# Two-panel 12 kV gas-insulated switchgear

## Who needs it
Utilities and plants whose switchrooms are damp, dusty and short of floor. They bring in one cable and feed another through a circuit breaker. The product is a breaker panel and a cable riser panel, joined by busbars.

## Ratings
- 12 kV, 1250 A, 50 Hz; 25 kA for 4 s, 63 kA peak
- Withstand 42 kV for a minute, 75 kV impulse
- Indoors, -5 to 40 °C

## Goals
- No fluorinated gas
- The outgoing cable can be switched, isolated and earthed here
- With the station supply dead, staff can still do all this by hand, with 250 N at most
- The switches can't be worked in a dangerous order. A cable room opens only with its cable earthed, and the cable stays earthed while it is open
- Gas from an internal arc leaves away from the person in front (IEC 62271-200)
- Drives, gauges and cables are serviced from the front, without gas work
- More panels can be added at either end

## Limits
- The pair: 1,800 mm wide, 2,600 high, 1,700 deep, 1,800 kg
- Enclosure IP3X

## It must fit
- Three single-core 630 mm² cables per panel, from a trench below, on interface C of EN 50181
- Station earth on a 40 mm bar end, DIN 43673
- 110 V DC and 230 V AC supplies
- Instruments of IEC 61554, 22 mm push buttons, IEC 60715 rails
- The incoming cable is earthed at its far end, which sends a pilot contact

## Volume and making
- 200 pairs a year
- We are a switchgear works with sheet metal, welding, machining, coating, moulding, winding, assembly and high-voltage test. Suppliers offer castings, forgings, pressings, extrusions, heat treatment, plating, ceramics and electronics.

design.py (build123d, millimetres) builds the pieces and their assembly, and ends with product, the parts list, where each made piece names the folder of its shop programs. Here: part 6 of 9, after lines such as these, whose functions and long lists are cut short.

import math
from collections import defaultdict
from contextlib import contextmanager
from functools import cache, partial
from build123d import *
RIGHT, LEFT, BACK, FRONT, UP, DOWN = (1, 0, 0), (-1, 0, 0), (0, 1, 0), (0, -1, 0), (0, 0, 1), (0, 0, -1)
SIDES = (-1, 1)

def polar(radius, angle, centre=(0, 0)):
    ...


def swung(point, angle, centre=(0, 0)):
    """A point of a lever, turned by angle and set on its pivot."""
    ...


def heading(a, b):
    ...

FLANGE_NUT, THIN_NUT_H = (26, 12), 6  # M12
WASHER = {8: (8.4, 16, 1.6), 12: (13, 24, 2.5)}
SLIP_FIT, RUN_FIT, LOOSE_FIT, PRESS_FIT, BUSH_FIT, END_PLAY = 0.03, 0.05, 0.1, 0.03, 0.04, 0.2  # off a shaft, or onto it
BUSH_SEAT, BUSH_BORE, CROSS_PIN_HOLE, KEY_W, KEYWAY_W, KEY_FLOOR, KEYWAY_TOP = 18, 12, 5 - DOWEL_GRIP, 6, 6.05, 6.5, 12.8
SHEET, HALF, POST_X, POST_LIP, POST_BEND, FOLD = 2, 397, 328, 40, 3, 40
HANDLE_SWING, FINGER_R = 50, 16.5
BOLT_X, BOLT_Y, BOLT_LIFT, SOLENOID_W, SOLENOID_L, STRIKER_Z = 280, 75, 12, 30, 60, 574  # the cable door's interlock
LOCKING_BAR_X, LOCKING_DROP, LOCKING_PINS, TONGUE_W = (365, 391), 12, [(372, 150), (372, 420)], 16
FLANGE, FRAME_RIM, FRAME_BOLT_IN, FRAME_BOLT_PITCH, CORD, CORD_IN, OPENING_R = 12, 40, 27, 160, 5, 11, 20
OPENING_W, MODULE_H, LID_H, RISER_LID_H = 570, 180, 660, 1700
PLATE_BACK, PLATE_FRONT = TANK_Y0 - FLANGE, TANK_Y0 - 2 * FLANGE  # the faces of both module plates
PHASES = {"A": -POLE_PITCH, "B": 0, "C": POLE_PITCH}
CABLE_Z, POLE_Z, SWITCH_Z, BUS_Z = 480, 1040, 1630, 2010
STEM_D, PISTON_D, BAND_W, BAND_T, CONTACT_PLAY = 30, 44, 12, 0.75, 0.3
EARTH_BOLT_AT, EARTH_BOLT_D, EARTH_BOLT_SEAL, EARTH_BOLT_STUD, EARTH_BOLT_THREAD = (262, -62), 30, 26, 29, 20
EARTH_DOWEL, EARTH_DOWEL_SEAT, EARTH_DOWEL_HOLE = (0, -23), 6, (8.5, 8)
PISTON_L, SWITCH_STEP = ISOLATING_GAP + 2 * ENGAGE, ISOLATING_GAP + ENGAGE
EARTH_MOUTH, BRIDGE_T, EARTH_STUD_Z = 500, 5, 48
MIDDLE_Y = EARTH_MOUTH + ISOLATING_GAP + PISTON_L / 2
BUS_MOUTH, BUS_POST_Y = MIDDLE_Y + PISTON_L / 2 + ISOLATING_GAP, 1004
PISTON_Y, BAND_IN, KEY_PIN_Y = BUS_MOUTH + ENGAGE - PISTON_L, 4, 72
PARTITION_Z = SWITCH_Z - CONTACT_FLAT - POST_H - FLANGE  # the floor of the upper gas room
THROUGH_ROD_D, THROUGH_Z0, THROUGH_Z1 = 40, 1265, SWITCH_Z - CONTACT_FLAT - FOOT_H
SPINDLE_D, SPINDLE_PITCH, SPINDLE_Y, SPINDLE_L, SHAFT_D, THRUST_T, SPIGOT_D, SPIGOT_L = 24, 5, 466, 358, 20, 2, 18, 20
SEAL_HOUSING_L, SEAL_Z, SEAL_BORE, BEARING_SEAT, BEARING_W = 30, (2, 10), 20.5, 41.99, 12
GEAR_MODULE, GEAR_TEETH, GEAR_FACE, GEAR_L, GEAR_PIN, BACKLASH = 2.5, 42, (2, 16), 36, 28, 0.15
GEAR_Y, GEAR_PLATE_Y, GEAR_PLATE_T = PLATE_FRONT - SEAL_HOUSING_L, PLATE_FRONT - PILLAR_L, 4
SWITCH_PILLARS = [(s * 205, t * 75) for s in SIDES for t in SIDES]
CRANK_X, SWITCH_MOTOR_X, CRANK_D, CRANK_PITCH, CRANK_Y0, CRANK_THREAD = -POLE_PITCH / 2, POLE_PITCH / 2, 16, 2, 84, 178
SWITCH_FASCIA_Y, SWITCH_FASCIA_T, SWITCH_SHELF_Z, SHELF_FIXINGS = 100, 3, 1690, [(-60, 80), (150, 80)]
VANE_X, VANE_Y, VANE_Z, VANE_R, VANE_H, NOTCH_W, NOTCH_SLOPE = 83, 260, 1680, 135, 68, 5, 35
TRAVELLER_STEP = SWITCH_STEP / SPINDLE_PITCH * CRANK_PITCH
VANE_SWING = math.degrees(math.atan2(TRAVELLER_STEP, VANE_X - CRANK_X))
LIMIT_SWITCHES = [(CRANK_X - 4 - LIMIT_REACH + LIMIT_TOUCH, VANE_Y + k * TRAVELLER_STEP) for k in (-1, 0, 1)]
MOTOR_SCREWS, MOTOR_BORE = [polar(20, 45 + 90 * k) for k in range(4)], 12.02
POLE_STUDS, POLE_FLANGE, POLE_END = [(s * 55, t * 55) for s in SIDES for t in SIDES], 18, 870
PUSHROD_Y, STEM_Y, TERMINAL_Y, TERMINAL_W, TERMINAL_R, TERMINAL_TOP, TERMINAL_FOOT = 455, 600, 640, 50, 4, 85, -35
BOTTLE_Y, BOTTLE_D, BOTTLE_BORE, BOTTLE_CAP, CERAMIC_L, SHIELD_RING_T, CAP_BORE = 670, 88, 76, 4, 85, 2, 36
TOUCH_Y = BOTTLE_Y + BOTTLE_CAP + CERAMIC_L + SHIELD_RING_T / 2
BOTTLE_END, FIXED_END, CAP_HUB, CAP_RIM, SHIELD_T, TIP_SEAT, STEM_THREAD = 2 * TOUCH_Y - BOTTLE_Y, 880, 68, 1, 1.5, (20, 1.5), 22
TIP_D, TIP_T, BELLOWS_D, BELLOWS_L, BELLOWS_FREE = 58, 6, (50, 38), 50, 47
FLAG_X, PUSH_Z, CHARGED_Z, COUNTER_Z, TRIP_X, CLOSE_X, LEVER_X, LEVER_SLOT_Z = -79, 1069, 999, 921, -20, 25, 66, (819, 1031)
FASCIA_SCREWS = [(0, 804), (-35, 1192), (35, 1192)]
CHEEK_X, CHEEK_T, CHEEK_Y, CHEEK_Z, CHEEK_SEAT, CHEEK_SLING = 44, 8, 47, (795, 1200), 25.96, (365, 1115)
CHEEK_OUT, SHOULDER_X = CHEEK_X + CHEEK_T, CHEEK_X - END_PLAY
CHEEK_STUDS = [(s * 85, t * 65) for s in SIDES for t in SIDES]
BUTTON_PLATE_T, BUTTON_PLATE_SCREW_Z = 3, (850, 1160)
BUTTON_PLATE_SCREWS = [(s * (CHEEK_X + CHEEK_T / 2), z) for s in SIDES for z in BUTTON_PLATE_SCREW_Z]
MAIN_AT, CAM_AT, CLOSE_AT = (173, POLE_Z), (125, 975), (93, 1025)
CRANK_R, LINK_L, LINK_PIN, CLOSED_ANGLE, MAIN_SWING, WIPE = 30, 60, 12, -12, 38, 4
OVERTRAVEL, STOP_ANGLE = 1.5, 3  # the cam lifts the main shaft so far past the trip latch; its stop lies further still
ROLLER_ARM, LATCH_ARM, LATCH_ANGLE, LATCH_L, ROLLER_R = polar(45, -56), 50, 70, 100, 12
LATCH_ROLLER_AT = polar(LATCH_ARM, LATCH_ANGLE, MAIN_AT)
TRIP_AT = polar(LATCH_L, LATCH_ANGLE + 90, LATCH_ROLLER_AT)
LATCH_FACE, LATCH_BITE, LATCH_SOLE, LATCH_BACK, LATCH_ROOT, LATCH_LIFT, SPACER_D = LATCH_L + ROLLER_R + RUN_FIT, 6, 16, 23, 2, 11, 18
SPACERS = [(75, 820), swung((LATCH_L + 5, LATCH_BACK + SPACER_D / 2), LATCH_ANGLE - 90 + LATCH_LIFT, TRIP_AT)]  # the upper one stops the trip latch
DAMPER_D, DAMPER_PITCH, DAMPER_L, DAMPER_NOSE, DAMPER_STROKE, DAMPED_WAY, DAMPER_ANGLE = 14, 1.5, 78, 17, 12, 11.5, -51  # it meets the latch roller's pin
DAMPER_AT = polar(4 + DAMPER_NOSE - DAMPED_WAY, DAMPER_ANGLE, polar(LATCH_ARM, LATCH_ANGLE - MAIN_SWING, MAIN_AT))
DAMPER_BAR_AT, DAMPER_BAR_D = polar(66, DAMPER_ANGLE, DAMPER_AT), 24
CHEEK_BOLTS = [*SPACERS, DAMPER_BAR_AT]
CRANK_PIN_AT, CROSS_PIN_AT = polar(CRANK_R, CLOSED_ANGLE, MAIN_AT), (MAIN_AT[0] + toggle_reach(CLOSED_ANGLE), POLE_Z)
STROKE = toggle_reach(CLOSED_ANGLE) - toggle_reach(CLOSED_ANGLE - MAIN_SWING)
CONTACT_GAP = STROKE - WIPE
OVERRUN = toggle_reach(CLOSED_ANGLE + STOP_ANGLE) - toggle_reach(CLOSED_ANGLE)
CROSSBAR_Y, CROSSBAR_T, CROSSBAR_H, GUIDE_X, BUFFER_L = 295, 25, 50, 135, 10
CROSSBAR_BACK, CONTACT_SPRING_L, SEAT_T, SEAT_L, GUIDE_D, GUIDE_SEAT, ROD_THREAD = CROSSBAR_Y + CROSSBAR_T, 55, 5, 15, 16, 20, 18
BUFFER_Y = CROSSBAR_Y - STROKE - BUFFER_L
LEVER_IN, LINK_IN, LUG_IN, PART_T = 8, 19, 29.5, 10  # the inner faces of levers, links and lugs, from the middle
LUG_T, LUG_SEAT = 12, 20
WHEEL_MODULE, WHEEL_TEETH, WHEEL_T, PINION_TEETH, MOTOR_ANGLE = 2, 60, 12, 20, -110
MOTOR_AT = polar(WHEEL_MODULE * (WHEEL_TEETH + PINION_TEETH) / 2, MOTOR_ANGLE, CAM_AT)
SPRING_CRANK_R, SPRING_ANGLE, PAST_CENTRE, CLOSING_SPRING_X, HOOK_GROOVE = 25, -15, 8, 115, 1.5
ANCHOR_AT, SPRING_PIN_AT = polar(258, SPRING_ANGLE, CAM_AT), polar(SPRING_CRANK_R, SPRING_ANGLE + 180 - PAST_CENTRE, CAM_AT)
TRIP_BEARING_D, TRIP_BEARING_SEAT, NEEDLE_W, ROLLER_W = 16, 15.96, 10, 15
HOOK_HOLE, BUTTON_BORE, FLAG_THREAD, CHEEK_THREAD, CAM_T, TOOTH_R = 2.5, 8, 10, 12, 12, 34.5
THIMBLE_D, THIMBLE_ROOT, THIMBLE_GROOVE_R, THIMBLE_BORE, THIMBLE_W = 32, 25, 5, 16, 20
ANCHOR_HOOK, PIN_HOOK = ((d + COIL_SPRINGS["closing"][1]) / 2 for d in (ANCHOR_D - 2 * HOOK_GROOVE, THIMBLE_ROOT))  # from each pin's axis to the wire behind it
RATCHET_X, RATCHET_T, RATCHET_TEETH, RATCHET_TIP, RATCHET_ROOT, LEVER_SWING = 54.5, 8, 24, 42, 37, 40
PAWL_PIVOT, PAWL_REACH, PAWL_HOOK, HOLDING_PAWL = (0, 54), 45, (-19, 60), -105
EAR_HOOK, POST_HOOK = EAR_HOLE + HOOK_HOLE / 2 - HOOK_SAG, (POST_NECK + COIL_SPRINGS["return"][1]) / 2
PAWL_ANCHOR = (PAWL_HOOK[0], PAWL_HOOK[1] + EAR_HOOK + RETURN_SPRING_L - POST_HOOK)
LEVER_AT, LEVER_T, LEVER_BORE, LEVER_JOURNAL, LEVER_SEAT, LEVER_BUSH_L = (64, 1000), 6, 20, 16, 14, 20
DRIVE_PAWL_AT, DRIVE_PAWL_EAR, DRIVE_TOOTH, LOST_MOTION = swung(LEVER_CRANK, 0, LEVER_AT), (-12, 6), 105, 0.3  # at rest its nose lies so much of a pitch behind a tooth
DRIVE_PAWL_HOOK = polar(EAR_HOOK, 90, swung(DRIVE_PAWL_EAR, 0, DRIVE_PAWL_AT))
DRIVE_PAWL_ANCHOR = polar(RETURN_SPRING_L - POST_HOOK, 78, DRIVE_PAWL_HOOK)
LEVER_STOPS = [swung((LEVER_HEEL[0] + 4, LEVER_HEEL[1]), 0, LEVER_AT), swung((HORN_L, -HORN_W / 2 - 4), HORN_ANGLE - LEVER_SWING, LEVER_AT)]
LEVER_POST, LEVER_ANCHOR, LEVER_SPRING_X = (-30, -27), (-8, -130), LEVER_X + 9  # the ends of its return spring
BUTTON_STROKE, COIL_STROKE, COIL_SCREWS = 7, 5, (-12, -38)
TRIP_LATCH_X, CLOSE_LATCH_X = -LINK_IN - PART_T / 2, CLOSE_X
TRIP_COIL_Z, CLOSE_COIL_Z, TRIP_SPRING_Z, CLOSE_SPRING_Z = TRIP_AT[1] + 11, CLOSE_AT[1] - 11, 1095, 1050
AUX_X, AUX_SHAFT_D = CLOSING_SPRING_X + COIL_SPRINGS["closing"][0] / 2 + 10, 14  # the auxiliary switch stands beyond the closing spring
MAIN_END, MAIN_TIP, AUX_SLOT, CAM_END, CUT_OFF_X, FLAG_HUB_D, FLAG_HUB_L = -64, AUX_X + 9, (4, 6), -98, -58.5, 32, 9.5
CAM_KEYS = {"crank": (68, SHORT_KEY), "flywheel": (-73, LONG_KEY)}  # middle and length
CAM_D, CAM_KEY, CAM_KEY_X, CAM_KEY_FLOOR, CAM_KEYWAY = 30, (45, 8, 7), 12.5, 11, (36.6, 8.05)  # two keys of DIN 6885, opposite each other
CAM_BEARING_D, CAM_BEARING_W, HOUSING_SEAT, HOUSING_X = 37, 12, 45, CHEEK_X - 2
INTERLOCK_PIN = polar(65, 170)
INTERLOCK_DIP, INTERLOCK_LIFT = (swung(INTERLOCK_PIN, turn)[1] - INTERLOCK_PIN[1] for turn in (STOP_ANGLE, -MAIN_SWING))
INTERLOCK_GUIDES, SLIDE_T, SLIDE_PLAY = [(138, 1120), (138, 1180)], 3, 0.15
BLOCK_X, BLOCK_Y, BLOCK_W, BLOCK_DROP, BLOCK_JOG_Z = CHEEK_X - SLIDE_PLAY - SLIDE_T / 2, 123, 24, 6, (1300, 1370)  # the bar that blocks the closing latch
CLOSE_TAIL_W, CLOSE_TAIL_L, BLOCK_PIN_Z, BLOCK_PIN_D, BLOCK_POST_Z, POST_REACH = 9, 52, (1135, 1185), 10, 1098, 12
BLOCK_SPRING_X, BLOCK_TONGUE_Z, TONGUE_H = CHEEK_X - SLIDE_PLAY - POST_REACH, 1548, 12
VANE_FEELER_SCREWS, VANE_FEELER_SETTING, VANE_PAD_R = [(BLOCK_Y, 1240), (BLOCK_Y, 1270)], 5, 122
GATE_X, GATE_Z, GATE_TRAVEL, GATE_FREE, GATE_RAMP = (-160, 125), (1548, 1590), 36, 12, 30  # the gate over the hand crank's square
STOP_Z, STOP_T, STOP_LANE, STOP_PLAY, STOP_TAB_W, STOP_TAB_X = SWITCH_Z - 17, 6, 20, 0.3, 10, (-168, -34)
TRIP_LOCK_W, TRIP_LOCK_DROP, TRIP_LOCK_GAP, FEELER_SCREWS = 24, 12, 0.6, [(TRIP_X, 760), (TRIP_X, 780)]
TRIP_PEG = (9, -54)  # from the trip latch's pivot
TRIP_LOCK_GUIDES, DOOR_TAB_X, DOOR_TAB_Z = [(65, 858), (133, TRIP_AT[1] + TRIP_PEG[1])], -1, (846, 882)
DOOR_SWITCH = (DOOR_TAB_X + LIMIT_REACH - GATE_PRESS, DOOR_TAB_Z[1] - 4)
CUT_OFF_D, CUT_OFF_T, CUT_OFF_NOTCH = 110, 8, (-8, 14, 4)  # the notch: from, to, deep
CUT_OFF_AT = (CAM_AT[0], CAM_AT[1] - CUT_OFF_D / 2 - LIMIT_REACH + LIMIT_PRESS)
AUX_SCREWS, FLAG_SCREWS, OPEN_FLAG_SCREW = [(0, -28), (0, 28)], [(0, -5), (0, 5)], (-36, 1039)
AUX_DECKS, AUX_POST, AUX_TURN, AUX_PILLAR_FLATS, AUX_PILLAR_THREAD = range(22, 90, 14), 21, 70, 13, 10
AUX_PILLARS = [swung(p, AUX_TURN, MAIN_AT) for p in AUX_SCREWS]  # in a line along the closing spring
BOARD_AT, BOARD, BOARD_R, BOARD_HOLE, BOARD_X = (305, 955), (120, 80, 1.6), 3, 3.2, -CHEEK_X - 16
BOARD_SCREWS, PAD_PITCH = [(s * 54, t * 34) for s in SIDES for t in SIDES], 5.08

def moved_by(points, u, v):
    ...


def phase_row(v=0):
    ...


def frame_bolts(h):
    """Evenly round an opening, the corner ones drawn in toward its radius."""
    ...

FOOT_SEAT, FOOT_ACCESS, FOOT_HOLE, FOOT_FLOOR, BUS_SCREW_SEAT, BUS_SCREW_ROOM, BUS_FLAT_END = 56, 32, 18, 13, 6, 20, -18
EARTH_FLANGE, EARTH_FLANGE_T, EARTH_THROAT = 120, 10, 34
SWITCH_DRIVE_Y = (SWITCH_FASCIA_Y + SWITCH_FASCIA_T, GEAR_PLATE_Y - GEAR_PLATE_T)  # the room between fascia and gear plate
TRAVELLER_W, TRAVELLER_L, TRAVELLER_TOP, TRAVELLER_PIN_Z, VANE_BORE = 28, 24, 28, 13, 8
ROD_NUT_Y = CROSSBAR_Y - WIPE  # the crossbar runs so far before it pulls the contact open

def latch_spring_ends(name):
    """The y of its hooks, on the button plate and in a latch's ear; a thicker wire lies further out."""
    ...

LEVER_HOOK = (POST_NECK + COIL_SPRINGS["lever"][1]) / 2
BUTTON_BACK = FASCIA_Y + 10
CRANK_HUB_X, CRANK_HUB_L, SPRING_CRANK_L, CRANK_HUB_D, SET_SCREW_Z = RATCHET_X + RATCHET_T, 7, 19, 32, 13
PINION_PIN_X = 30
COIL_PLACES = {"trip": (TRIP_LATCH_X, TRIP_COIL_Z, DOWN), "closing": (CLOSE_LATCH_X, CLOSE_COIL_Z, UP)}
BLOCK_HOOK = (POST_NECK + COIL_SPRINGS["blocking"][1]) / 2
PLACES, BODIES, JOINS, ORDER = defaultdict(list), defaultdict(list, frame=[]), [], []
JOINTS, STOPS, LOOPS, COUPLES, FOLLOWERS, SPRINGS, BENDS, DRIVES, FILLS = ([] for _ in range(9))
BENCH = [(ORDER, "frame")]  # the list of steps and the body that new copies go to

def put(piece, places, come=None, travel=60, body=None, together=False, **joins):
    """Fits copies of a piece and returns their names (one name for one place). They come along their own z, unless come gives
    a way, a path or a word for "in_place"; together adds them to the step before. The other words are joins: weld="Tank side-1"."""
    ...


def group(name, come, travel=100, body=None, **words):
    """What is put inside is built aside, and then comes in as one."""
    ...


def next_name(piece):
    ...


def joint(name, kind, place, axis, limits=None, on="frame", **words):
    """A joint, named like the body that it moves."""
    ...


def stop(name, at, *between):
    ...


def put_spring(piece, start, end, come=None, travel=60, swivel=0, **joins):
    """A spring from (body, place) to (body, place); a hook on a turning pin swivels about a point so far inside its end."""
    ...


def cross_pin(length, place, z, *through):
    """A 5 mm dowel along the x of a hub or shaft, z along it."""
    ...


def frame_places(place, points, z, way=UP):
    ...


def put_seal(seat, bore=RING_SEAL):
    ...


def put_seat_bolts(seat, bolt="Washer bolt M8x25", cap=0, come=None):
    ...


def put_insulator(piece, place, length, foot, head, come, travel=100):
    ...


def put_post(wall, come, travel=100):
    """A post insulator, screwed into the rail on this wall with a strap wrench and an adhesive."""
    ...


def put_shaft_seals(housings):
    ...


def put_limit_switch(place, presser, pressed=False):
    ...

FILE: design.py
def fit_disconnector(at):
    """Three pistons slide from the bus contacts through the middle contacts to the earth contacts."""
    pistons, nuts, bus_contacts = {}, {}, {}
    body_of = {"A": "piston A", "B": "disconnector", "C": "piston C"}
    for phase, x in PHASES.items():
        seat, middle = at(x, MIDDLE_Y, PARTITION_Z + FLANGE), at(x, MIDDLE_Y, SWITCH_Z, BACK)
        put_seal(seat)
        with group(next_name("Partition bushing"), [(0, 0, 220), (0, 650, 0)]):
            put("Partition bushing", seat, "poured", overmould=put("Partition rod", seat))
        put_seat_bolts(seat, come=[(0, 0, 220), (0, 650, 0)])
        with group(next_name("Middle contact"), BACK, 650):
            contact = put("Middle contact", middle)
            put("Contact foot", at(x, MIDDLE_Y, THROUGH_Z1), DOWN, braze=contact)
            put("Dowel 6x12", [at(x, MIDDLE_Y + s * KEY_PIN_Y, SWITCH_Z + PISTON_D / 2 - 2.7) for s in SIDES], press=contact)
            put("Piston contact band", [at(x, MIDDLE_Y + way[1] * (PISTON_L / 2 - BAND_IN - BAND_W), SWITCH_Z, way) for way in (FRONT, BACK)])
        put("Bar screw M16x40", at(x, MIDDLE_Y, THROUGH_Z1 + FOOT_FLOOR), travel=120)  # tightened while a jig holds the three contacts in line
        put_post(at(x, BUS_POST_Y, PARTITION_Z), [(0, 0, 90), (0, 320, 0)])
        with group(next_name("Bus contact"), [(0, 0, 10), (0, 400, 0)]):
            bus_contacts[phase] = put("Bus contact", at(x, BUS_MOUTH, SWITCH_Z, FRONT))
            put("Finger ring", at(x, BUS_MOUTH + BAND_IN + BAND_W, SWITCH_Z, FRONT))
        put("Cap screw M12x50", at(x, BUS_POST_Y, SWITCH_Z + BUS_SCREW_SEAT), travel=90)
        with group(f"piston {phase}", FRONT, 900, body_of[phase]):
            pistons[phase] = put("Contact piston", at(x, PISTON_Y, SWITCH_Z, BACK))
            nuts[phase] = put("Piston nut", at(x, PISTON_Y, SWITCH_Z, BACK), FRONT, press=pistons[phase])

    put("Module seal", at(0, PLATE_BACK + 0.3 * CORD, SWITCH_Z, FRONT))
    face, carrier = at(0, PLATE_FRONT, SWITCH_Z, FRONT), at(0, SWITCH_DRIVE_Y[1], SWITCH_Z, FRONT)
    gears, start = {}, VANE_Y - TRAVELLER_STEP
    with group("disconnector module", FRONT, 800):
        base = put("Disconnector plate", at(0, PLATE_BACK, SWITCH_Z, FRONT))
        housings, studs = frame_places(face, phase_row(), 0), phase_row(EARTH_STUD_Z) + phase_row(-EARTH_STUD_Z)
        seats = put("Seal housing", housings, weld=base)
        put("Pillar", frame_places(face, SWITCH_PILLARS, 0), weld=base)
        put("Weld stud M10x35", frame_places(face, studs, -FLANGE, DOWN), weld=base)
        put_shaft_seals(housings)
        lead_through = face * Pos(*EARTH_BOLT_AT)
        put("Dowel 8x14", lead_through * Pos(*EARTH_DOWEL, -EARTH_DOWEL_SEAT), press=base)
        with group("earthing bolt", FRONT):
            put("Earthing bolt", lead_through)
            put("O-ring 26x2.5", lead_through * Pos(Z=-FLANGE / 2), BACK)
        put("Earth bridge", at(0, PLATE_BACK, SWITCH_Z, BACK))
        put("Bar bolt M12x25", frame_places(face, [EARTH_BOLT_AT], -FLANGE - BRIDGE_T, DOWN))
        for (phase, x), seat in zip(PHASES.items(), seats):
            name, mouth, wheel = f"spindle {phase}", at(x, SPINDLE_Y, SWITCH_Z, BACK), at(x, GEAR_Y, SWITCH_Z, FRONT)
            put("Thrust bush", at(x, PLATE_BACK, SWITCH_Z, BACK), press=seat)
            with group(name, BACK, 150, name):
                shaft = put("Spindle shaft", mouth)
                spindle = put("Insulating spindle", mouth)
                cross_pin(28, mouth, -SPIGOT_L / 2, shaft, spindle)
            put("Bearing outer ring", wheel * Pos(Z=-BEARING_W), press=seat)
            put("Bearing inner ring", wheel * Pos(Z=-BEARING_W), body=name, together=True, press=shaft)
            with on_body(name):
                gears[phase] = put("Spindle gear", wheel)
                cross_pin(32, wheel, GEAR_PIN, shaft, gears[phase])
            with group(next_name("Earth contact"), BACK, 400):
                earth = put("Earth contact", at(x, PLATE_BACK + BRIDGE_T, SWITCH_Z, BACK))
                put("Finger ring", at(x, EARTH_MOUTH - BAND_IN - BAND_W, SWITCH_Z, BACK))
            joint(name, "hinge", wheel, BACK)
            joint(body_of[phase], "slide", at(x, MIDDLE_Y, SWITCH_Z), FRONT, [0, 2 * SWITCH_STEP], **({"after": BREAKER_OPEN} if phase == "B" else {}))
            if phase == "B":
                COUPLES.insert(0, {"follows": name, "drive": "disconnector", "ratio": 360 / SPINDLE_PITCH, "between": [spindle, nuts[phase]]})
                stop("disconnector", 0, pistons[phase], bus_contacts[phase])
                stop("disconnector", 2 * SWITCH_STEP, pistons[phase], earth)
            else:
                COUPLES.append({"follows": body_of[phase], "drive": name, "ratio": SPINDLE_PITCH / 360, "between": [nuts[phase], spindle]})
        put("Washer nut M10", frame_places(face, studs, -FLANGE - BRIDGE_T - EARTH_FLANGE_T, DOWN))

        idlers = {name: at(x, GEAR_Y, SWITCH_Z, FRONT, 90) for name, x in (("crank shaft", CRANK_X), ("disconnector motor", SWITCH_MOTOR_X))}
        with group("gear plate", FRONT):
            carrier_name = put("Gear plate", carrier * Pos(Z=-GEAR_PLATE_T))
            put("Flanged bush", at(CRANK_X, GEAR_PLATE_Y, SWITCH_Z, BACK), press=carrier_name)
            motor_face = at(SWITCH_MOTOR_X, SWITCH_DRIVE_Y[1], SWITCH_Z, FRONT, 90)
            motor = put("Disconnector motor", motor_face)
            shafts = {"disconnector motor": put("Disconnector motor shaft", motor_face, body="disconnector motor", together=True)}
            put("Button screw M5x12", frame_places(motor_face, MOTOR_SCREWS, -GEAR_PLATE_T, DOWN))
            with group("crank shaft", FRONT, 60, "crank shaft"):
                shafts["crank shaft"] = put("Crank shaft", at(CRANK_X, CRANK_Y0, SWITCH_Z, BACK))
                with group("traveller", BACK, 220, "traveller"):
                    traveller = put("Traveller", at(CRANK_X, start, SWITCH_Z, BACK))
                    pin = put("Dowel 8x60", at(CRANK_X, start, SWITCH_Z + TRAVELLER_PIN_Z), press=traveller)
                put("Stop plate", at(0, 0, STOP_Z), DOWN, body="stop plate")
            for name, place in idlers.items():
                with on_body(name):
                    gears[name] = put("Idler gear", place, BACK)
                    cross_pin(28, place, GEAR_PIN, shafts[name], gears[name])
                joint(name, "hinge", place, BACK)
        put("Fascia pillar", frame_places(carrier, SWITCH_PILLARS, 0))
        for follows, drive, pair in (("crank shaft", "spindle B", ("crank shaft", "B")), ("disconnector motor", "spindle B", ("disconnector motor", "B")),
                                     ("spindle A", "crank shaft", ("A", "crank shaft")), ("spindle C", "disconnector motor", ("C", "disconnector motor"))):
            COUPLES.insert(-2, {"follows": follows, "drive": drive, "ratio": -1, "between": [gears[k] for k in pair]})

        joint("traveller", "slide", at(CRANK_X, start, SWITCH_Z), BACK, [0, 2 * TRAVELLER_STEP])
        joint("stop plate", "slide", at(CRANK_X, VANE_Y, STOP_Z + STOP_T / 2), LEFT, [-GATE_TRAVEL, GATE_TRAVEL])
        LOOPS.append({"between": ["stop plate", "crank gate"], "type": "slot", "at": tuple(at(STOP_TAB_X[0], SWITCH_FASCIA_Y - 2, STOP_Z + STOP_T / 2).position), "axis": BACK, "along": UP})
        COUPLES.append({"follows": "traveller", "drive": "crank shaft", "ratio": -CRANK_PITCH / 360, "between": [traveller, shafts["crank shaft"]]})
        with group("switch shelf", UP, 120):
            shelf = put("Switch shelf", at(0, VANE_Y, SWITCH_SHELF_Z))
            put("Vane pad", at(VANE_X, VANE_Y - VANE_PAD_R, SWITCH_SHELF_Z, DOWN), press=shelf)
            with group("position vane", DOWN, 30, "position vane"):
                put("Vane hub", at(VANE_X, VANE_Y, VANE_Z + SHEET), weld=put("Position vane", at(VANE_X, VANE_Y, VANE_Z + SHEET, DOWN, -VANE_SWING)))
            put("Vane pivot", at(VANE_X, VANE_Y, SWITCH_SHELF_Z, DOWN), press=shelf)
        put("Rivet 5x7", frame_places(carrier, SHELF_FIXINGS, 3))
        joint("position vane", "hinge", at(VANE_X, VANE_Y, VANE_Z), DOWN, [0, 2 * VANE_SWING])
        LOOPS.append({"between": ["position vane", "traveller"], "type": "slot", "at": tuple(at(CRANK_X, start, VANE_Z + 1).position), "axis": UP, "along": (*polar(1, VANE_SWING), 0)})
        for x, y in LIMIT_SWITCHES:
            put_limit_switch(at(x, y, SWITCH_SHELF_Z + 3, turn=-90), pin, y == start)
    put("Washer bolt M8x25", frame_places(face, frame_bolts(MODULE_H), 0))
    # 3 N m at 240 rpm on three 5 mm spindles of 30% efficiency
    DRIVES.append({"joint": "disconnector", "by": [motor, shafts["disconnector motor"]], "rated": 1100, "peak": 2200, "speed": 20, "brake": False})


@contextmanager
def on_body(body):
    BENCH.append((BENCH[-1][0], body))
    yield
    BENCH.pop()


BREAKER_OPEN = {"trip button": BUTTON_STROKE, "main shaft": MAIN_SWING}


def unlocked(panel, level):
    """What is turned or drawn before a door can open."""
    catches = {"middle": {f"{panel} handle": HANDLE_SWING}, "lower": {f"{panel} door bolt": BOLT_LIFT}}
    return {f"{panel} {level} door lock {k}": 90 for k in (1, 2)} | catches.get(level, {})


def fit_pole(at, phase, x):
    """An interrupter is brazed, cast into its shell, and given its pushrod and drive rod."""
    name = f"contact {phase}"

    def along(y):
        return at(x, y, POLE_Z, BACK)

    inner, far = BOTTLE_Y + BOTTLE_CAP, BOTTLE_END - BOTTLE_CAP
    with group(f"pole {phase}", BACK, 220):
        with group(f"interrupter {phase}", UP):
            fixed = put("Fixed stem", along(TOUCH_Y + TIP_T))
            put("Contact tip", at(x, TOUCH_Y + TIP_T, POLE_Z, FRONT), braze=fixed)
            shield = put("End shield", at(x, far - SHIELD_T, POLE_Z, FRONT), BACK)
            cap = put("Interrupter cap", along(far), braze=[fixed, shield])
            ceramic = put("Interrupter ceramic", along(far - CERAMIC_L), FRONT, 100, braze=cap)
            ring = put("Shield ring", along(inner + CERAMIC_L), FRONT, braze=ceramic)
            put("Vapour shield", along(TOUCH_Y - 45), FRONT, braze=ring)
            with group(f"moving stem {phase}", FRONT, 60, name):
                stem = put("Moving stem", along(STEM_Y))
                put("Contact tip", along(TOUCH_Y - TIP_T), braze=stem)
                put("Bellows shield", at(x, inner + BELLOWS_L, POLE_Z, FRONT), travel=140, braze=stem)
            ceramic = put("Interrupter ceramic", along(inner), FRONT, 170, braze=ring)
            with group(f"bellows {phase}", FRONT, 140):
                cap = put("Interrupter cap", at(x, inner, POLE_Z, FRONT), braze=ceramic)
                put_spring("Bellows", ("frame", along(inner)), (name, along(inner + BELLOWS_L)), braze=cap)
        cushion = put("Interrupter cushion", along(PLATE_BACK), "poured", overmould=ceramic)
        guide = put("Stem guide", along(BOTTLE_Y), FRONT, 100, press=cap)
        with group(f"terminal {phase}", FRONT):
            terminal = put("Pole terminal", along(TERMINAL_Y))
            put("Stem contact band", along(TERMINAL_Y - TERMINAL_W / 2 + BAND_IN), FRONT)
        put("Pole shell", along(PLATE_BACK), "poured", overmould=[terminal, cushion, fixed, guide])
        with on_body(name):
            put_insulator("Pushrod", along(PUSHROD_Y), STEM_Y - PUSHROD_Y, "Cast insert", "Pushrod stud", FRONT, 200)
            put("Drive rod", along(PUSHROD_Y), FRONT)
    joint(name, "slide", along(TERMINAL_Y), FRONT, [0, CONTACT_GAP])
    FILLS.append({"in": ceramic, "of": "vacuum", "litres": 0.4})


def fit_blocking_bar(at, carrier):
    name = "blocking bar"
    with group(name, LEFT, 60, name):
        bar = put("Blocking bar", at(0, 0, 0))
        put("Spring post", at(BLOCK_SPRING_X, BLOCK_Y, BLOCK_POST_Z, LEFT), press=bar)
        feeler = put("Vane feeler", at(0, 0, 0), RIGHT)
        put("Button screw M4x8", [at(BLOCK_X + 1.5 * SLIDE_T, y, z, RIGHT) for y, z in VANE_FEELER_SCREWS])
    put("Slide pin", [at(CHEEK_X, BLOCK_Y, z, LEFT) for z in BLOCK_PIN_Z], press=carrier)
    put_spring("Blocking spring", ("frame", at(BLOCK_SPRING_X, BLOCK_Y, BLOCK_PIN_Z[0] + BLOCK_HOOK)), (name, at(BLOCK_SPRING_X, BLOCK_Y, BLOCK_POST_Z - BLOCK_HOOK)), LEFT)
    joint(name, "slide", at(BLOCK_X, BLOCK_Y, BLOCK_PIN_Z[0]), DOWN, [0, BLOCK_DROP])
    FOLLOWERS.append({"joint": name, "between": [feeler, "Position vane-1", "Crank gate-1"], "toward": -1})

def fit_spring_drive(at):
    """Built up on its left cheek. Returns the crossbar."""

    def side(x, yz, way=RIGHT, turn=0):
        return at(x, *yz, way, turn)

    def put_key(seat):
        middle = CAM_KEYS[seat][0]
        put(f"{seat.capitalize()} key", at(middle, CAM_AT[0] + KEY_FLOOR, CAM_AT[1], BACK), travel=20, body="cam shaft", press=cam_shaft)

    left = put("Left cheek", at(-CHEEK_X, 0, 0))
    put("Main bush", side(-CHEEK_X, MAIN_AT, LEFT), press=left)
    put("Needle bearing", side(-CHEEK_X, CAM_AT, LEFT), press=left)
    put("Trip bearing", side(-CHEEK_X, TRIP_AT, LEFT), press=left)
    put("Flanged bush", side(-CHEEK_OUT, MOTOR_AT, LEFT), press=left)
    put("Standoff M3x16", [side(-CHEEK_X, yz, LEFT) for yz in moved_by(BOARD_SCREWS, *BOARD_AT)], press=left)
    put("Spring anchor", side(0, ANCHOR_AT), press=left)
    spacers = put("Cheek spacer", [side(0, yz) for yz in SPACERS])
    put("Damper bar", side(0, DAMPER_BAR_AT, turn=DAMPER_ANGLE))
    put("Bolt M8x20", [side(-CHEEK_OUT, yz, LEFT) for yz in CHEEK_BOLTS])
    put("Interlock bar", side(-CHEEK_OUT - SLIDE_PLAY, MAIN_AT, LEFT), body="interlock bar")
    put("Cap screw M5x16", [side(-CHEEK_X, yz) for yz in INTERLOCK_GUIDES], travel=17)
    put("Guide nut", [side(-CHEEK_OUT, yz, LEFT) for yz in INTERLOCK_GUIDES])
    lock = put("Trip lock", at(0, 0, 0), FRONT, 120, "trip lock")
    lock_pins = put("Slide pin", [side(-CHEEK_X, yz) for yz in TRIP_LOCK_GUIDES], travel=20, press=left)
    joint("trip lock", "slide", side(-BLOCK_X, TRIP_LOCK_GUIDES[0]), DOWN, [0, TRIP_LOCK_DROP])
    stop("trip lock", TRIP_LOCK_DROP, lock, lock_pins[0])
    with group("cam shaft", RIGHT, 220, "cam shaft"):
        cam_shaft = put("Cam shaft", side(0, CAM_AT))
        freewheel = put("Freewheel", side(0.2 - CHEEK_X, CAM_AT), LEFT, press=cam_shaft)
        wheel = put("Charging wheel", side(1 - CHEEK_X, CAM_AT, turn=MOTOR_ANGLE), LEFT, press=freewheel)
        put("Cam key", [at(CAM_KEY_X, CAM_AT[0] + way[1] * CAM_KEY_FLOOR, CAM_AT[1], way) for way in (BACK, FRONT)], travel=20, press=cam_shaft)
        put("Closing cam", side(-CAM_T / 2, CAM_AT), travel=100)
        put("Latch disc", side(0, CAM_AT), travel=100)
    mesh = MOTOR_ANGLE + 180 + 180 / PINION_TEETH
    pinion = put("Charging pinion", side(0, MOTOR_AT, turn=mesh), travel=200, body="charging motor")
    with group("trip latch", RIGHT, 200, "trip latch"):
        trip_latch = put("Trip latch", side(-LINK_IN - PART_T, TRIP_AT), LEFT, press=put("Trip shaft", side(0, TRIP_AT)))
        put("Dowel 8x24", side(-LINK_IN - 0.5, swung(TRIP_PEG, 0, TRIP_AT), LEFT), press=trip_latch)
    with group("main shaft", RIGHT, 400, "main shaft"):
        shaft = put("Main shaft", side(0, MAIN_AT))
        levers = [put("Main lever", side(x, MAIN_AT), way, 80, weld=shaft) for x, way in ((-LEVER_IN - PART_T, LEFT), (LEVER_IN, RIGHT))]
        roller_at = swung(ROLLER_ARM, 0, MAIN_AT)
        put("Dowel 8x36", side(-18, roller_at), press=[*levers, put("Cam roller", side(-ROLLER_W / 2, roller_at), DOWN)])
        overhung = side(-LEVER_IN - PART_T - ROLLER_W, LATCH_ROLLER_AT)
        latch_pin = put("Dowel 8x50", overhung, press=levers)
        roller = put("Latch roller", overhung, LEFT, press=latch_pin)
        put("Dowel 12x60", side(-30, CRANK_PIN_AT), press=levers)
        link_turn = heading(CRANK_PIN_AT, CROSS_PIN_AT)
        for name, x, way in (("left link", -LINK_IN - PART_T, LEFT), ("right link", LINK_IN, RIGHT)):
            put("Toggle link", side(x, CRANK_PIN_AT, turn=link_turn), way, body=name)
            joint(name, "hinge", side(x + PART_T / 2, CRANK_PIN_AT), RIGHT, on="main shaft")
            LOOPS.append({"between": [name, "crossbar"], "at": tuple(side(x + PART_T / 2, CROSS_PIN_AT).position), "axis": RIGHT})
        with group("crossbar", BACK, 60, "crossbar"):
            crossbar = put("Crossbar", at(0, CROSSBAR_Y, POLE_Z, BACK))
            lugs = put("Crossbar lug", [side(x, CROSS_PIN_AT) for x in (-LUG_IN - LUG_T, LUG_IN)], FRONT, weld=crossbar)
            put("Crossbar bush", [at(s * GUIDE_X, CROSSBAR_Y, POLE_Z, BACK) for s in SIDES], press=crossbar)
        for way, lug in zip((LEFT, RIGHT), lugs):
            put("Crossbar pin", side(0, CROSS_PIN_AT, way), travel=35, body="crossbar", press=lug)
            put("E-clip 8", side(way[0] * (LINK_IN - 1.52), CROSS_PIN_AT, way, -90), UP, 40, "crossbar")
    damper = side(0, DAMPER_AT, turn=DAMPER_ANGLE) * Rot(Y=-90)
    put("Opening damper", damper, (0, *polar(1, DAMPER_ANGLE)), 110)
    joint("damper", "slide", damper, (0, *polar(1, DAMPER_ANGLE)), [0, DAMPER_STROKE])
    FOLLOWERS.append({"joint": "damper", "between": [put("Opening damper plunger", damper, body="damper", together=True), latch_pin], "toward": -1})
    lever_post, lever_anchor = moved_by([LEVER_POST, LEVER_ANCHOR], *LEVER_AT)
    with group("right cheek", RIGHT, 240):
        right = put("Right cheek", at(CHEEK_X, 0, 0))
        put("Main bush", side(CHEEK_X, MAIN_AT), press=right)
        put("Crank bearing", side(HOUSING_X, CAM_AT), press=put("Bearing housing", side(HOUSING_X, CAM_AT), press=right))
        put("Trip bearing", side(CHEEK_X, TRIP_AT), press=right)
        put("Long spring post", side(LEVER_SPRING_X, lever_anchor), press=right)
        lever_stops = put("Dowel 8x24", [side(CHEEK_X + 1, yz) for yz in LEVER_STOPS], press=right)
        put("Spring post", [side(RATCHET_X + RATCHET_T / 2, yz) for yz in (swung(PAWL_ANCHOR, HOLDING_PAWL, CAM_AT), DRIVE_PAWL_ANCHOR)], press=right)
        put("Latch stud", side(0, CLOSE_AT), LEFT, press=right)
        closing_latch = put("Closing latch", side(CLOSE_LATCH_X - PART_T / 2, CLOSE_AT), LEFT, body="closing latch")
        put("E-clip 8", side(CLOSE_LATCH_X - PART_T / 2 - 1.12, CLOSE_AT), FRONT, 20)
        fit_blocking_bar(at, right)
    put("Bolt M8x20", [side(CHEEK_OUT, yz) for yz in CHEEK_BOLTS])

    motor = put("Charging motor", side(CHEEK_OUT, MOTOR_AT))
    rotor = put("Charging motor shaft", side(CHEEK_OUT, MOTOR_AT, turn=mesh), body="charging motor", together=True)
    put("Cap screw M5x16", [side(CHEEK_X, yz, LEFT) for yz in moved_by(MOTOR_SCREWS, *MOTOR_AT)], travel=20)
    with on_body("charging motor"):
        cross_pin(20, side(0, MOTOR_AT, turn=mesh), PINION_PIN_X, pinion, rotor)
    put_key("crank")

    def spring_pawl(name, pawl, on, swing, pivot, post, hook):
        """A pawl's joint, and the spring that pulls its tail toward a post in the cheek."""
        middle = RATCHET_X + RATCHET_T / 2
        put_spring("Return spring", ("frame", side(middle, polar(POST_HOOK, heading(hook, post), post))), (name, side(middle, hook)), RIGHT if on == "frame" else FRONT)
        joint(name, "hinge", side(middle, pivot), RIGHT, swing, on)
        FOLLOWERS.append({"joint": name, "between": [pawl, "Ratchet wheel-1"], "toward": -1})

    pivot, post, hook = (swung(p, HOLDING_PAWL, CAM_AT) for p in (PAWL_PIVOT, PAWL_ANCHOR, polar(EAR_HOOK, 90, PAWL_HOOK)))
    put("Washer M8", side(CHEEK_OUT, pivot))
    pawl = put("Pawl", side(RATCHET_X, CAM_AT, turn=HOLDING_PAWL), body="holding pawl")
    put("Pawl pin", side(CHEEK_OUT + WASHER[8][2], pivot), press=right)
    spring_pawl("holding pawl", pawl, "frame", [0, 25], pivot, post, hook)
    with group("spring crank", RIGHT, 60, "cam shaft"):
        crank = put("Spring crank", side(CRANK_HUB_X, CAM_AT))
        with group("crank pin", RIGHT):
            put("Crank pin", side(0, SPRING_PIN_AT), press=crank)
            put("Spring thimble", side(CLOSING_SPRING_X - THIMBLE_W / 2, SPRING_PIN_AT), LEFT)
        put("Ratchet wheel", side(RATCHET_X, CAM_AT), LEFT, press=crank)
    with group("charging lever", RIGHT, 60, "charging lever"):
        lever = put("Charging lever", side(LEVER_X, LEVER_AT))
        put("Lever grip", side(LEVER_X, LEVER_AT), FRONT, weld=lever)
        put("Lever bush", side(CHEEK_OUT + END_PLAY, LEVER_AT), LEFT, press=lever)
        put("Spring post", side(LEVER_SPRING_X, lever_post), press=lever)
        pawl = put("Drive pawl", side(RATCHET_X, DRIVE_PAWL_AT), LEFT, body="drive pawl")
        put("Pawl pin", side(LEVER_X - LEVER_T / 2, DRIVE_PAWL_AT, LEFT), press=lever)
    put("Lever pivot", side(CHEEK_OUT, LEVER_AT), press=right)
    spring_pawl("drive pawl", pawl, "charging lever", [-3, LEVER_SWING + 15], DRIVE_PAWL_AT, DRIVE_PAWL_ANCHOR, DRIVE_PAWL_HOOK)
    pull = heading(lever_post, lever_anchor)
    put_spring("Lever spring", ("frame", side(LEVER_SPRING_X, polar(LEVER_HOOK, pull, lever_anchor))), ("charging lever", side(LEVER_SPRING_X, polar(-LEVER_HOOK, pull, lever_post))), RIGHT, 200)
    with on_body("cam shaft"):
        put("Set screw M6x8", at(CRANK_HUB_X + SET_SCREW_Z, CAM_AT[0] + 20.5, CAM_AT[1], BACK), travel=15)
        put_key("flywheel")
        cut_off = put("Cut-off cam", side(CUT_OFF_X - CUT_OFF_T / 2, CAM_AT), LEFT)
    pull = heading(SPRING_PIN_AT, ANCHOR_AT)
    put_spring("Closing spring", ("frame", side(CLOSING_SPRING_X, polar(ANCHOR_HOOK, pull, ANCHOR_AT))), ("cam shaft", side(CLOSING_SPRING_X, polar(-PIN_HOOK, pull, SPRING_PIN_AT))), RIGHT, 200, PIN_HOOK)
    put("Switch pillar", [side(CHEEK_OUT, yz, turn=AUX_TURN + 90) for yz in AUX_PILLARS])
    put("Auxiliary switch", side(AUX_X, MAIN_AT, turn=AUX_TURN))
    put("Auxiliary switch rotor", side(AUX_X, MAIN_AT), body="main shaft", together=True)
    put("Cap screw M4x10", [side(AUX_X + 4, yz) for yz in AUX_PILLARS], travel=15)

    put_limit_switch(side(-CHEEK_OUT, CUT_OFF_AT, LEFT), cut_off)
    with on_body("main shaft"):
        with group("closed flag", LEFT):
            hub = put("Flag hub", side(MAIN_END, MAIN_AT))
            arm = put("Closed flag", side(MAIN_END, MAIN_AT, LEFT), weld=hub)
            put("Interlock pin", side(MAIN_END - SHEET, swung(INTERLOCK_PIN, 0, MAIN_AT)), weld=arm)
        cross_pin(32, side(MAIN_END, MAIN_AT, LEFT), -FLAG_HUB_L / 2, shaft, hub)
    with on_body("cam shaft"):
        put("Flywheel", side(CAM_END, CAM_AT), LEFT)
        put("Charged flag", side(CAM_END - SHEET, CAM_AT, turn=180), LEFT)
        put("Button screw M4x8", frame_places(side(CAM_END, CAM_AT, LEFT), FLAG_SCREWS, SHEET))
    board = side(BOARD_X, BOARD_AT, LEFT)
    put("Control board", board)
    put("Button screw M3x6", frame_places(board, BOARD_SCREWS, BOARD[2]))

    face = at(0, CHEEK_Y - BUTTON_PLATE_T, 0, FRONT)
    latches = {"trip": (trip_latch, TRIP_X, TRIP_AT, RIGHT, TRIP_SPRING_Z), "closing": (closing_latch, CLOSE_X, CLOSE_AT, LEFT, CLOSE_SPRING_Z)}
    with group("button plate", FRONT):
        carrier = put("Button plate", at(0, CHEEK_Y, 0, FRONT))
        put("Standoff M4x35", frame_places(face, FASCIA_SCREWS, -BUTTON_PLATE_T), press=carrier)
        for name, (latch, x, pivot, axis, _) in latches.items():
            coil_x, coil_z, way = COIL_PLACES[name]
            nose = at(coil_x, CHEEK_Y + 15, coil_z, way)
            coil = put("Release coil", nose, BACK)
            plunger = put("Release plunger", nose, body=f"{name} coil", together=True)
            put("Button screw M4x8", frame_places(face, [(coil_x, coil_z + way[2] * z) for z in COIL_SCREWS], 0))
            put_spring("Button spring", ("frame", at(x, CHEEK_Y - BUTTON_PLATE_T, PUSH_Z)), (f"{name} button", at(x, BUTTON_BACK, PUSH_Z)))
            with group(f"{name} button", FRONT, 100, f"{name} button"):
                stem = put("Button stem", at(x, BUTTON_BACK, PUSH_Z, BACK))
                put(f"{name.capitalize()} button", at(x, BUTTON_BACK, PUSH_Z, FRONT), press=stem)
            put("E-clip 6", at(x, CHEEK_Y + 0.02, PUSH_Z, BACK, 90), DOWN, 20, f"{name} button")
            joint(f"{name} button", "slide", at(x, CHEEK_Y, PUSH_Z), BACK, [0, BUTTON_STROKE])
            joint(f"{name} coil", "slide", nose, way, [0, COIL_STROKE])
            joint(f"{name} latch", "hinge", side(coil_x, pivot), axis, [0, LATCH_LIFT])
            FOLLOWERS.append({"joint": f"{name} latch", "between": [latch, stem, plunger, *([roller] if name == "trip" else [])], "toward": -1})
            DRIVES.append({"joint": f"{name} coil", "by": [coil, plunger], "rated": 80, "peak": 120, "speed": 500, "brake": False})
        put_limit_switch(at(DOOR_SWITCH[0], CHEEK_Y, DOOR_SWITCH[1], BACK, -90), lock, True)
    put("Cap screw M4x10", frame_places(face, BUTTON_PLATE_SCREWS, 0))
    put("Open flag", frame_places(face, [OPEN_FLAG_SCREW], 0), LEFT, 80)
    put("Button screw M4x8", frame_places(face, [OPEN_FLAG_SCREW], 1))
    for (name, (*_, z)), spring in zip(latches.items(), ("latch", "return")):
        x, (front, rear) = COIL_PLACES[name][0], latch_spring_ends(spring)
        put_spring(f"{spring.capitalize()} spring", ("frame", at(x, front, z)), (f"{name} latch", at(x, rear, z)), RIGHT if x < 0 else LEFT, 20)

    joint("main shaft", "hinge", side(0, MAIN_AT), LEFT, [-STOP_ANGLE, MAIN_SWING], after={"trip button": BUTTON_STROKE})
    joint("crossbar", "slide", at(0, CROSSBAR_Y, POLE_Z), FRONT, [-OVERRUN, STROKE])
    joint("cam shaft", "hinge", side(0, CAM_AT), LEFT, after={"closing button": BUTTON_STROKE, "main shaft": -OVERTRAVEL})
    joint("charging motor", "hinge", side(0, MOTOR_AT), LEFT)
    joint("charging lever", "hinge", side(LEVER_X, LEVER_AT), LEFT, [0, LEVER_SWING], holds_by="hand", after=unlocked("breaker", "middle") | {"breaker middle door": 90})
    joint("interlock bar", "slide", side(-CHEEK_OUT, INTERLOCK_GUIDES[0]), UP, [INTERLOCK_DIP, INTERLOCK_LIFT])
    LOOPS.append({"between": ["interlock bar", "main shaft"], "type": "slot", "at": tuple(side(-CHEEK_OUT - 1.5, swung(INTERLOCK_PIN, 0, MAIN_AT)).position), "axis": RIGHT, "along": BACK})
    COUPLES.append({"follows": "charging motor", "drive": "cam shaft", "ratio": -WHEEL_TEETH / PINION_TEETH, "between": [pinion, wheel]})
    stop("trip latch", LATCH_LIFT, trip_latch, spacers[1])
    for angle, pin in zip((0, LEVER_SWING), lever_stops):
        stop("charging lever", angle, lever, pin)
    # 17 N m at 15 rpm, through 20:60 teeth
    DRIVES.append({"joint": "cam shaft", "by": [motor, rotor], "rated": 48, "peak": 70, "speed": 30, "brake": False})
    return crossbar


def fit_breaker(at):
    face = at(0, PLATE_FRONT, POLE_Z, FRONT)
    put("Module seal", at(0, PLATE_BACK + 0.3 * CORD, POLE_Z, FRONT))
    with group("breaker module", FRONT, 850):
        base = put("Module plate", at(0, PLATE_BACK, POLE_Z, FRONT))
        housings, posts = frame_places(face, phase_row(), 0), [(s * GUIDE_X, 0) for s in SIDES]
        studs = [p for x in PHASES.values() for p in moved_by(POLE_STUDS, x, 0)]
        seats = put("Seal housing", housings, weld=base)
        put("Weld stud M10x35", frame_places(face, studs, -FLANGE, DOWN) + frame_places(face, CHEEK_STUDS, 0), weld=base)
        guides = put("Guide post", frame_places(face, posts, 0), weld=base)
        put_shaft_seals(housings)
        for (phase, x), place, seat in zip(PHASES.items(), housings, seats):
            put("Rod bush", place * Pos(Z=SEAL_HOUSING_L - BEARING_W), press=seat)
            fit_pole(at, phase, x)
            rear = at(x, CROSSBAR_BACK + CONTACT_SPRING_L, POLE_Z, FRONT)
            put("Spring seat", rear * Pos(Z=-SEAT_T), travel=140, body=f"contact {phase}", press=f"Drive rod-{len(PLACES['Drive rod'])}")
            put_spring("Contact spring", (f"contact {phase}", rear), ("crossbar", at(x, CROSSBAR_BACK, POLE_Z)), travel=140)
        for s in SIDES:
            put("Washer nut M10", frame_places(face, [p for p in studs if p[1] * s > 0], -FLANGE - POLE_FLANGE, DOWN), [(0, 18, 0), (0, 0, 100 * s)])
        for x, _ in posts:
            put_spring("Opening spring", ("frame", at(x, PLATE_FRONT, POLE_Z)), ("crossbar", at(x, CROSSBAR_BACK, POLE_Z)), travel=190)
        with group("spring drive", FRONT, 200):
            crossbar = fit_spring_drive(at)
        put("Washer nut M10", frame_places(face, CHEEK_STUDS, CHEEK_T), travel=30)
        buffers = put("Buffer", [at(x, BUFFER_Y + BUFFER_L, POLE_Z, FRONT) for x, _ in posts], travel=30)
        put("Lock nut M12", [at(x, BUFFER_Y, POLE_Z, FRONT) for x, _ in posts], travel=20)
        for phase, x in PHASES.items():
            with on_body(f"contact {phase}"):
                nut = put("Flange nut M12", at(x, ROD_NUT_Y, POLE_Z, FRONT), travel=22)
                put("Thin nut M12", at(x, ROD_NUT_Y - FLANGE_NUT[1], POLE_Z, FRONT), travel=12)
            FOLLOWERS.append({"joint": f"contact {phase}", "between": [nut, crossbar], "toward": -1})
    for drawn, past_drive in ((22, -136), (44, 70)):
        row = [(u, v) for u, v in frame_bolts(MODULE_H) if (v < 0) == (past_drive < 0)]
        put("Bolt M8x20", frame_places(face, row, 0), [(0, -drawn, 0), (0, 0, past_drive), (0, -450, 0)])
    stop("main shaft", -STOP_ANGLE, crossbar, guides[0])
    stop("main shaft", MAIN_SWING, crossbar, buffers[0])


def fit_locking_bar(at, panel, post):
    name, face = f"{panel.lower()} locking bar", at(0, SHEET + SLIDE_PLAY, 0, FRONT)
    with on_body(name):
        bar = put("Locking bar", face * Pos(Z=-SLIDE_T), BACK)
        pins = put("Locking bar pin", frame_places(face, LOCKING_PINS, 0), press=bar)
    joint(name, "slide", face * Pos(*LOCKING_PINS[0]), DOWN, [0, LOCKING_DROP])
    stop(name, LOCKING_DROP, pins[0], post)
